**Kick-off: concealed three-way corner connector for 30 mm slotted profile**

Our customers build enclosures, light tables and printer frames from 30 x 30 mm aluminium T-slot profile. They want box frames without brackets showing at the corners. We need a concealed connector that joins two horizontal rails and one post at right angles. A box frame takes eight, so every rail is held at both ends. Plan for 200,000 connectors a year.

**Profile, as supplied**
- Slot B8, centred on each 30 mm face: mouth 8.2 mm, 16.5 mm wide behind the lips, narrowing at 45 degrees to a floor 9 mm below the face.
- Lips are nominally 2.2 mm thick. Suppliers vary from 2.0 to 2.5 mm, and all must fit.
- Ends are sawn square and deburred. The customer does no other work on them.

**Targets**
- No more than 10 mm of connector shows beyond the end of the post.
- That exposed end steps from the profiles by no more than 0.5 mm.
- Nothing reaches more than 30 mm into a profile, because panel fittings start there.
- Each profile resists a 500 N pull along its length.
- The corner carries 500 N vertically between the post and the two rails.
- The joint is square within 0.5 degrees once tightened.
- Mass is at most 95 g, ready to fit.
- The customer tightens it with one common hand tool, from outside the frame with all three profiles in place, and can take it apart and reuse it.
- Use is indoors and dry, up to 60 °C.

**Maker**

A small-metal-fittings shop will make it. We can fund one set of forming tools with at most two side actions. There is no staff for welding or for filing parts to fit.

The designer's answer:

**What the corner has to do**

Three profiles meet, and only 10 mm of connector may show beyond the post. The grip must therefore sit inside the slots. There are two load cases: a 500 N pull along any profile, and 500 N passing vertically between the rails and the post. The lip thickness varies by 0.5 mm, so the grip must take up that difference without wedging or leaving a large step.

**A thin base under the post**

The obvious layout is a 30 mm cube with a stub into each profile. It shows 30 mm of metal, three times the limit. Angle brackets in the inside corners show as well.

Instead, a square base 30 x 30 mm and 7.5 mm high caps the end of the post. The rails run at the same level as the base, their ends against two of its walls and against the post above. A flat leg from each of those walls enters the rail's bottom slot. The legs are as thick as the base, 7.5 mm, which fits a slot 9 mm deep.

The post drops over upright legs and stops on the rim. One upright would do for pull, but two in neighbouring slots also hold the post against twisting. They stand on the two sides away from the rails. The rail ends cover the post's other two slots up to 30 mm above the underside, so no tool could reach a fastener there.

**Gripping a slot without drilling it**

A screw into the end of the profile needs a tapped bore, which the brief rules out. Spring barbs would hold, but would not release cleanly for reuse. Set screws do both jobs. Each is threaded through a T-shaped leg and driven against the slot floor, which pushes the leg's shoulders back against the lips. The force closes within the profile, and a key reaches the socket through the slot mouth from outside.

Each profile gets two screws. In the flat legs they sit 11.5 and 22 mm from the wall. Each upright has one, 14.5 mm above the rim. The flat legs are 27 mm long and the uprights 25.5 mm, inside the 30 mm limit.

A hand on a 75 mm key arm gives about 40 N x 0.075 m = 3 N m. Allowing for a lighter hand, take 2 N m. Thrust is then 2 / (0.2 x 0.005) = 2,000 N a screw. With friction of 0.2 at both the point and the shoulders, two screws hold 2 x 2 x 0.2 x 2,000 = 1,600 N, over three times the working pull.

**Screw size and length**

M5 leaves about 1.2 mm of metal on each side of the thread in the upright's neck; M6 would leave about 0.7 mm. Length follows from the 9 mm slot. A 10 mm screw would stand 1 mm out of the profile when tight. A 6 mm screw would keep only about 3.5 mm of full thread in a flat leg. An 8 mm screw keeps about 5.5 mm and finishes 1 mm below the face. Set flush with the neck, it clears the slot floor by about 1 mm as the leg slides in, and just over one turn tightens it.

**Fitting the T to the slot**

The heads are 14.2 mm wide. They lap each lip by about 3 mm on the flat legs and 2.7 mm at the tips of the uprights, where draft narrows them. Bevels of 2.3 mm follow the sloping slot walls. On the uprights they also leave about 3.8 mm between the two heads for the profile's diagonal web. Square corners would leave about 0.6 mm, and the post could not go on.

The shoulders lie 2.25 mm from the outer face. With a 2.2 mm lip the profile clamps 0.05 mm from flush; with lips of 2.0 or 2.5 mm it moves 0.25 mm one way or the other. When one upright pulls the post across, the post slides sideways over the other upright's neck. That neck therefore needs more than 0.25 mm of play a side. At 7.6 mm wide in an 8.2 mm mouth it has 0.3 mm. The flat legs see no such cross movement, so their necks are 7.8 mm wide and guide the rails with about 0.2 mm a side.

**One zinc casting, two slides**

Milling the shape from a 57 x 57 x 33 mm block would turn almost nine tenths of it into chips. A welded assembly needs labour we don't have. Moulded nylon suits the volume, but at 3 N m the thread carries 3,000 N over half of π x 5 x 5.5 mm, or 69 MPa in shear. That leaves plastic no margin, and it would creep.

Zinc alloy No. 3, hot-chamber die cast, has a shear yield of about 0.58 x 221 = 128 MPa. It fills the thin floor and the T sections in one shot.

The die opens along the uprights. Formed that way, their shoulders would need draft, and 0.5 degrees would use up the whole squareness allowance. Two slides form the necks and shoulders instead, so the shoulders run square to the rim from root to tip.  The parting lies 3 mm above the underside, clear of the flat legs' shoulders and their 0.5 mm lead-ins, so no flash lands where the rails clamp.

**The hollow base**

A solid base would add about 17 g and take the connector to 101 g. A 24 mm square pocket leaves a 3 mm rim for the post and a closed 1.5 mm floor, so the outside is a plain square. A low pad ties the roots of the uprights together and carries a boss for an ejector pin. Other pins seat on the flat legs and on the tips of the uprights.

**After the die**

The gates go on the two rear walls, which bear on no profile, and a belt takes the stubs off flush. The six holes are drilled, countersunk and tapped in a jig. Tumbling breaks the edges and gives a matt grain. Clear passivation is enough indoors, and its film is too thin to affect the threads.

The screws are bought: ISO 4029 M5 x 8, cup point, class 45H. The cup bites into the aluminium. All six take a 2.5 mm hexagon key.

**Order of assembly**

1. Clear the chips and gauge the threads and legs.
2. Run four screws into the flat legs from below and two into the uprights from outside, all flush with the necks.
3. The customer slides on the two rails and the post, tightens lightly, checks with a square, then tightens in stages.

**Check against the brief**

- **Metal showing beyond the post, 10 mm:** met, 7.5 mm.
- **Step, 0.5 mm:** met by the nominal sizes. The worst is about 0.3 mm, at the rim with a 2.5 mm lip.
- **Lips of 2.0 to 2.5 mm:** not yet shown. The post shifts by up to 0.25 mm and has 0.3 mm of play by the nominal sizes. The tolerances of casting and slot must fit in the 0.05 mm left; if their sum is larger, the uprights' necks must be narrowed before the die is ordered.
- **Reach, 30 mm:** met, 27 mm.
- **500 N pull:** to be tested as a peak load, missed on the post as a standing one. The grip alone holds 1,600 N by calculation at the lower torque, but the pull also passes through the tray that ties the legs together. On the post it loads the upright roots like the next case, so the stiffening must serve both. As the zinc relaxes, each screw must keep 500 / (2 x 2 x 0.2) = 625 N of thrust.
- **500 N between post and rails:** to be tested as a peak load, missed as a standing one. The estimated local peak is 110 MPa at the root of an upright, against a yield of 221 MPa. Zinc creeps at that stress, and the brief doesn't limit the 500 N to short peaks. The tray must be stiffened at the roots of the uprights before the die is ordered. Two things have to be worked out for that: the stress that the alloy can carry for years at 60 °C, and the thickness and shape that keep the roots below it. A cast corner must then hold 500 N standing at 60 °C before release. The model still has the tray without this stiffening.
- **Square within 0.5 degrees:** to be tested. The shoulders are square, but the play on the flat legs means the customer must square the rails before final tightening.
- **Mass, 95 g:** met as drawn, 84 g with screws. Stiffening the tray may add no more than 11 g.
- **One tool, from outside, reusable:** met for access and release. Wear of the zinc threads over repeated use is to be tested.
- **Indoors to 60 °C:** to be tested. The alloy is suitable below 80 °C, but it still relaxes under clamping, so the screws need retightening after the first weeks.
- **Tooling:** met, one die with two slides.
- **200,000 a year:** not yet shown. The shop must work out the die's output and life, and the jig time for 1.2 million tapped holes a year.

The main weak spot is the thin tray when no rails support it. With the uprights held, 500 N on the front corner of the pocket puts 500 N x 17 mm = 8.5 N m across the tray. Local yield in the pocket's corners is estimated from about 210 N. I accept this because box frames hold every rail at both ends; the instructions must forbid a rail cantilevered from the connector.

design.py (build123d, millimetres) builds the pieces and their assembly, and ends with product, the parts list, where each made piece names the folder of its shop programs. Its other words: bodies: what moves as one, the first standing still; joints: a tree, each at 0 in the pose drawn; lifted: off the floor for this move; order: each copy with the way it comes from, and how far; show: about six seconds of the product at work; comes_out: pulls right out; part_of: the larger machine; yearly: how many are made in a year; spec: the ratings, loads, sizes and flows of such a product.

FILE: design.py
"""Concealed three-way corner connector for 30 x 30 T-slot profile: a zinc die casting with six set screws."""
from math import radians, tan

from build123d import *


# Base
BASE = 30
BASE_H = 7.5  # also the thickness of the legs
CORNER_R = 3
POCKET = 24
POCKET_R = 0.7  # rounded for the die
FLOOR = 1.5  # flat underneath
PAD = 11
PAD_AT = 5  # toward the rear corner, in x and y
PAD_NOTCH = 6  # square left open in the rear corner
PAD_H = 1
PAD_R = 1.5
PAD_DRAFT = 10
BOSS_D = 4.2
BOSS_AT = 3.3
BOSS_H = 0.6

# Legs: a slot nut's section for slot B8 (mouth 8.2, lip 2.2, 16.5 wide inside, floor at 9)
SLOT_LIP = 2.2
SLOT_FLOOR = 9
NECK_W = 7.8  # sized to the slot's mouth
UPRIGHT_NECK_W = 7.6  # the post shifts across one neck as the other upright clamps it; takes lips of 2 to 2.5
HEAD_W = 14.2  # laps each lip by about 3
SHOULDER = SLOT_LIP + 0.05  # from the outer face, so that the profiles clamp flush with the base
BEVEL = 2.3
NECK_R = 1.2
LEAD_IN = 0.5  # under the tips of the flat legs
LEG_L = 27
UPRIGHT_L = 25.5

# Casting
PARTING_Z = 3  # above the lead-ins, so that no flash lies on the shoulders
DRAFT = 0.5  # kept small where profiles bear; the clamping shoulders have none
LEG_DRAFT = 1.5
CORE_DRAFT = 2.5
EDGE_R = 0.4
MARK_DEPTH = 0.1  # seats of the ejector pins
LEG_MARK_D = 3.2
ROOT_MARK_AT = 21  # from the middle of the base
TIP_MARK_D = 2.2
TIP_MARK_AT = 4.6  # from the outer face
TIP_MARK_PITCH = 7.4

# Threads ISO M5 x 0.8, with ISO 4029 set screws flush with the necks, ready to enter the slots
THREAD = 5
PITCH = 0.8
MOUTH_D = 6
LEG_HOLES_AT = (26.5, 37)  # from the middle of the base
UPRIGHT_HOLE_Z = 22
SCREW_L = 8  # one diameter stays engaged when tight
BACK_OFF = 5 * PITCH  # nearly three turns stay engaged
CUP_D = 2.5
KEY = 2.5
SOCKET_DEPTH = 3

RIM = (BASE - POCKET) / 2
HEAD_H = BASE_H - SHOULDER
REACH = BASE / 2 + LEG_L
HEIGHT = BASE_H + UPRIGHT_L
NECK_LEAN = (UPRIGHT_HOLE_Z - PARTING_Z) * tan(radians(DRAFT))
OVERALL = BASE + LEG_L
SCREW_TRAVEL = SLOT_FLOOR + SHOULDER - SLOT_LIP - SCREW_L  # until the cup bites the slot's floor and the shoulders press on its lips

PARTING = Plane.XY.offset(PARTING_Z)
SIDES = [Rot(Z=0), Rot(Z=-90)]  # each has a flat leg and, opposite it, an upright
# Where the screws enter the necks; z points out of the metal
LEG_SEATS = [side * Pos(x, 0, 0) * Rot(X=180) for side in SIDES for x in LEG_HOLES_AT]
UPRIGHT_SEATS = [side * Pos(NECK_LEAN - BASE / 2, 0, UPRIGHT_HOLE_Z) * Rot(Y=-90) for side in SIDES]
SEATS = LEG_SEATS + UPRIGHT_SEATS
LEG_MOUTHS = [Pos(seat.position + (0, 0, BASE_H)) for seat in LEG_SEATS]


def flat_leg():
    """A T-section leg along +x, head up, rooted in the wall of the base."""
    tip = Plane(origin=(REACH, 0, PARTING_Z))
    with BuildPart() as neck:
        with BuildSketch(tip):
            Rectangle(LEG_L + RIM / 2, NECK_W, align=(Align.MAX, Align.CENTER))
        extrude(amount=-PARTING_Z)
        draft(neck.faces().filter_by(Axis.Z, reverse=True), PARTING, -LEG_DRAFT)
        fillet(neck.edges().filter_by(Axis.X).group_by(Axis.Z)[0], NECK_R)
        chamfer(neck.faces().sort_by(Axis.X)[-1].edges().sort_by(Axis.Z)[:-1], LEAD_IN)
    with BuildPart() as leg:
        with BuildSketch(tip):
            Rectangle(LEG_L + RIM / 2, HEAD_W, align=(Align.MAX, Align.CENTER))
        extrude(amount=BASE_H - PARTING_Z, taper=LEG_DRAFT)
        chamfer(leg.edges().filter_by(Axis.X).group_by(Axis.Z)[-1], BEVEL)
        fillet(leg.edges().filter_by_position(Axis.Z, PARTING_Z + EDGE_R, HEIGHT), EDGE_R)
        # Shoulders, chamfered where they meet the lips first
        extrude(leg.faces().sort_by(Axis.Z)[0], amount=PARTING_Z - SHOULDER, taper=LEG_DRAFT)
        with BuildSketch(Plane.XZ):
            with Locations((REACH, SHOULDER)):
                RegularPolygon(LEAD_IN, 4)
        extrude(amount=HEAD_W, both=True, mode=Mode.SUBTRACT)
        add(neck.part)
    return leg.part


def upright():
    """A T-section leg on the -x side: the head stands on the floor, the neck is flush with the wall."""
    shoulders = Plane.YZ.offset(SHOULDER - BASE / 2)
    with BuildPart() as leg:
        # A slide forms neck and shoulders, so they run square to the rim from root to tip
        with BuildSketch(Plane(origin=(-BASE / 2, 0, PARTING_Z))):
            Rectangle(SHOULDER, UPRIGHT_NECK_W, align=(Align.MIN, Align.CENTER))
        extrude(amount=HEIGHT - PARTING_Z)
        draft(leg.faces().filter_by(Axis.Y), shoulders, -LEG_DRAFT)
        draft(leg.faces().sort_by(Axis.X)[0], PARTING, DRAFT)
        with BuildSketch(Plane(origin=(shoulders.origin.X, 0, FLOOR))) as head:
            Rectangle(HEAD_H, HEAD_W, align=(Align.MIN, Align.CENTER))
            chamfer(head.vertices().group_by(Axis.X)[-1], BEVEL)
        extrude(amount=HEIGHT - FLOOR)
        draft(leg.faces().filter_by(Axis.Z, reverse=True).filter_by_position(Axis.X, -POCKET / 2, 0), PARTING, DRAFT)
        # Edges are rounded, except in the two corners that the slot's lips enter
        corners = leg.edges().filter_by(Axis.Z).sort_by_distance(shoulders.origin)[:2]
        fillet(leg.edges().filter_by(lambda edge: edge.center().Z > BASE_H) - corners, EDGE_R)
        with BuildSketch(Plane(origin=(TIP_MARK_AT - BASE / 2, 0, HEIGHT))):
            with GridLocations(0, TIP_MARK_PITCH, 1, 2):
                Circle(TIP_MARK_D / 2)
        extrude(amount=-MARK_DEPTH, mode=Mode.SUBTRACT)
    return leg.part


def corner_pad():
    """The step that ties the uprights together, with its ejector boss."""
    with BuildPart() as pad:
        with BuildSketch(Plane.XY.offset(FLOOR)):
            with Locations((-PAD_AT, PAD_AT)):
                RectangleRounded(PAD, PAD, PAD_R)
        extrude(amount=PAD_H, taper=PAD_DRAFT)
        fillet(pad.edges().group_by(Axis.Z)[-1], EDGE_R)
        with BuildSketch(Plane(origin=(-POCKET / 2, POCKET / 2, FLOOR + PAD_H))):
            RectangleRounded(2 * PAD_NOTCH, 2 * PAD_NOTCH, POCKET_R)
        extrude(amount=-PAD_H, taper=PAD_DRAFT, mode=Mode.SUBTRACT)
        with BuildSketch(Plane(origin=(-BOSS_AT, BOSS_AT, FLOOR + PAD_H))):
            Circle(BOSS_D / 2)
        extrude(amount=BOSS_H, taper=PAD_DRAFT)
        fillet(pad.edges(Select.LAST).filter_by(lambda edge: edge.is_closed).sort_by(Axis.Z)[0], EDGE_R)
    return pad.part


def casting():
    """The body without its holes."""
    legs, pad = [flat_leg(), upright()], corner_pad()
    with BuildPart() as body:
        # Tray, drafted both ways from the parting
        with BuildSketch(PARTING) as plan:
            RectangleRounded(BASE, BASE, CORNER_R)
        extrude(amount=-PARTING_Z)
        draft(body.faces().filter_by(Axis.Z, reverse=True), PARTING, -DRAFT)
        extrude(plan.sketch, amount=BASE_H - PARTING_Z, taper=DRAFT)
        fillet(body.faces().filter_by(Axis.Z).edges(), EDGE_R)
        with BuildSketch(Plane.XY.offset(BASE_H)):
            RectangleRounded(POCKET, POCKET, POCKET_R)
        extrude(amount=FLOOR - BASE_H, taper=CORE_DRAFT, mode=Mode.SUBTRACT)
        # Legs and pad, blended into the floor
        with Locations(*SIDES):
            add(legs)
        add(pad)
        floor = body.faces().filter_by(Axis.Z).group_by(Axis.Z)[1]
        fillet(floor.edges() + body.edges(Select.NEW), EDGE_R)
        # Ejector marks on the flat legs
        with BuildSketch(Plane.XY.offset(BASE_H)):
            with Locations(*SIDES), Locations((ROOT_MARK_AT, 0), (sum(LEG_HOLES_AT) / 2, 0)):
                Circle(LEG_MARK_D / 2)
        extrude(amount=-MARK_DEPTH, mode=Mode.SUBTRACT)
    return body.part


def make_body():
    with BuildPart() as body:
        add(casting())
        # Six tapped holes, countersunk on the neck side; those in the flat legs on top as well
        with Locations(*SEATS, *LEG_MOUTHS):
            CounterSinkHole(THREAD / 2, MOUTH_D / 2, BASE_H, 90)
    return body.part


def make_set_screw():
    """ISO 4029 M5 x 8: socket face on z = 0, cup point toward -z."""
    with BuildPart() as screw:
        Cylinder(THREAD / 2, SCREW_L, align=(Align.CENTER, Align.CENTER, Align.MAX))
        chamfer(screw.edges().sort_by(Axis.Z)[-1], PITCH / 2)
        chamfer(screw.edges().sort_by(Axis.Z)[0], (THREAD - CUP_D) / 2)
        with Locations((0, 0, -SCREW_L)):
            Cone(CUP_D / 2, 0, CUP_D / 2 * tan(radians(30)), align=(Align.CENTER, Align.CENTER, Align.MIN), mode=Mode.SUBTRACT)
        with BuildSketch():
            RegularPolygon(KEY / 2, 6, major_radius=False)
        extrude(amount=-SOCKET_DEPTH, mode=Mode.SUBTRACT)
    return screw.part


def turn(travel):
    """Degrees that advance a screw by travel."""
    return round(360 * travel / PITCH)


if __name__ == "__main__":
    body, set_screw = make_body(), make_set_screw()
    assembly = Compound(children=[
        Location() * body,  # Body-1
        *[seat * set_screw for seat in SEATS],  # Set screw
    ])

screws = [(f"screw {n}", f"Set screw-{n}", Plane(seat)) for n, seat in enumerate(SEATS, 1)]
product = {
    "name": "Concealed three-way corner connector",
    "yearly": 200000,
    "part_of": "frame of 30 x 30 T-slot profile",
    "pieces": {
        "Body": {"folder": "body", "material": "zinc", "finish": "matt silver"},
        "Set screw": {"bought": "ISO4029 M5x8 cup-point set screw, 45H", "finish": "blackened steel", "grams": 0.8,
                      "material": "alloy steel 42CrMo4",
                      "threads": [{"male": True, "d": THREAD, "pitch": PITCH, "from": [0, 0, 0], "to": [0, 0, -SCREW_L]}]},
    },
    "bodies": {"body": ["Body-1"], **{name: [copy] for name, copy, _ in screws}},
    # A screw runs right through its hole; in use the floor of the slot stops it
    "joints": [{"name": name, "type": "screw", "on": "body", "moves": name, "at": list(seat.origin), "axis": list(-seat.z_dir),
                "pitch": PITCH, "range": [turn(-SCREW_L), turn(BASE_H)], "comes_out": True, "lifted": seat.z_dir.Z < -0.5}
               for name, _, seat in screws],
    "order": [{"put": ["Body-1"]},
              *[{"put": [copy], "from": list(seat.z_dir), "travel": 2 * SCREW_L} for _, copy, seat in screws]],  # turned in with the key
    "show": [{"move": {name: turn(-BACK_OFF) for name, *_ in screws[4:]}, "seconds": 1},
             *[{"move": {name: turn(SCREW_TRAVEL) for name, *_ in screws[k:k + 2]}, "seconds": 1.3} for k in (4, 0, 2)],
             {"move": {name: 0 for name, *_ in screws}, "seconds": 1.2}],
    "spec": {"size": [OVERALL, OVERALL, HEIGHT], "grams": 84,
             "mates": [["Body-1", "slot nut B8", [ROOT_MARK_AT, 0, 0], [1, 0, 0]],
                       ["Body-1", "slot nut B8", [0, -ROOT_MARK_AT, 0], [0, -1, 0]],
                       ["Body-1", "slot nut B8", [-BASE / 2, 0, BASE / 2], [0, 0, 1]],
                       ["Body-1", "slot nut B8", [0, BASE / 2, BASE / 2], [0, 0, 1]],
                       ["Body-1", "M5"]],
             "loads": [{"on": "Body-1", "newtons": 500, "way": [1, 0, 0], "at": [LEG_HOLES_AT[0], 0, SHOULDER]},
                       {"on": "Body-1", "newtons": 500, "way": [0, 0, -1], "at": [POCKET / 2, -POCKET / 2, BASE_H]},
                       *[{"joint": name, "newton_metres": 3} for name, *_ in screws]]},
}
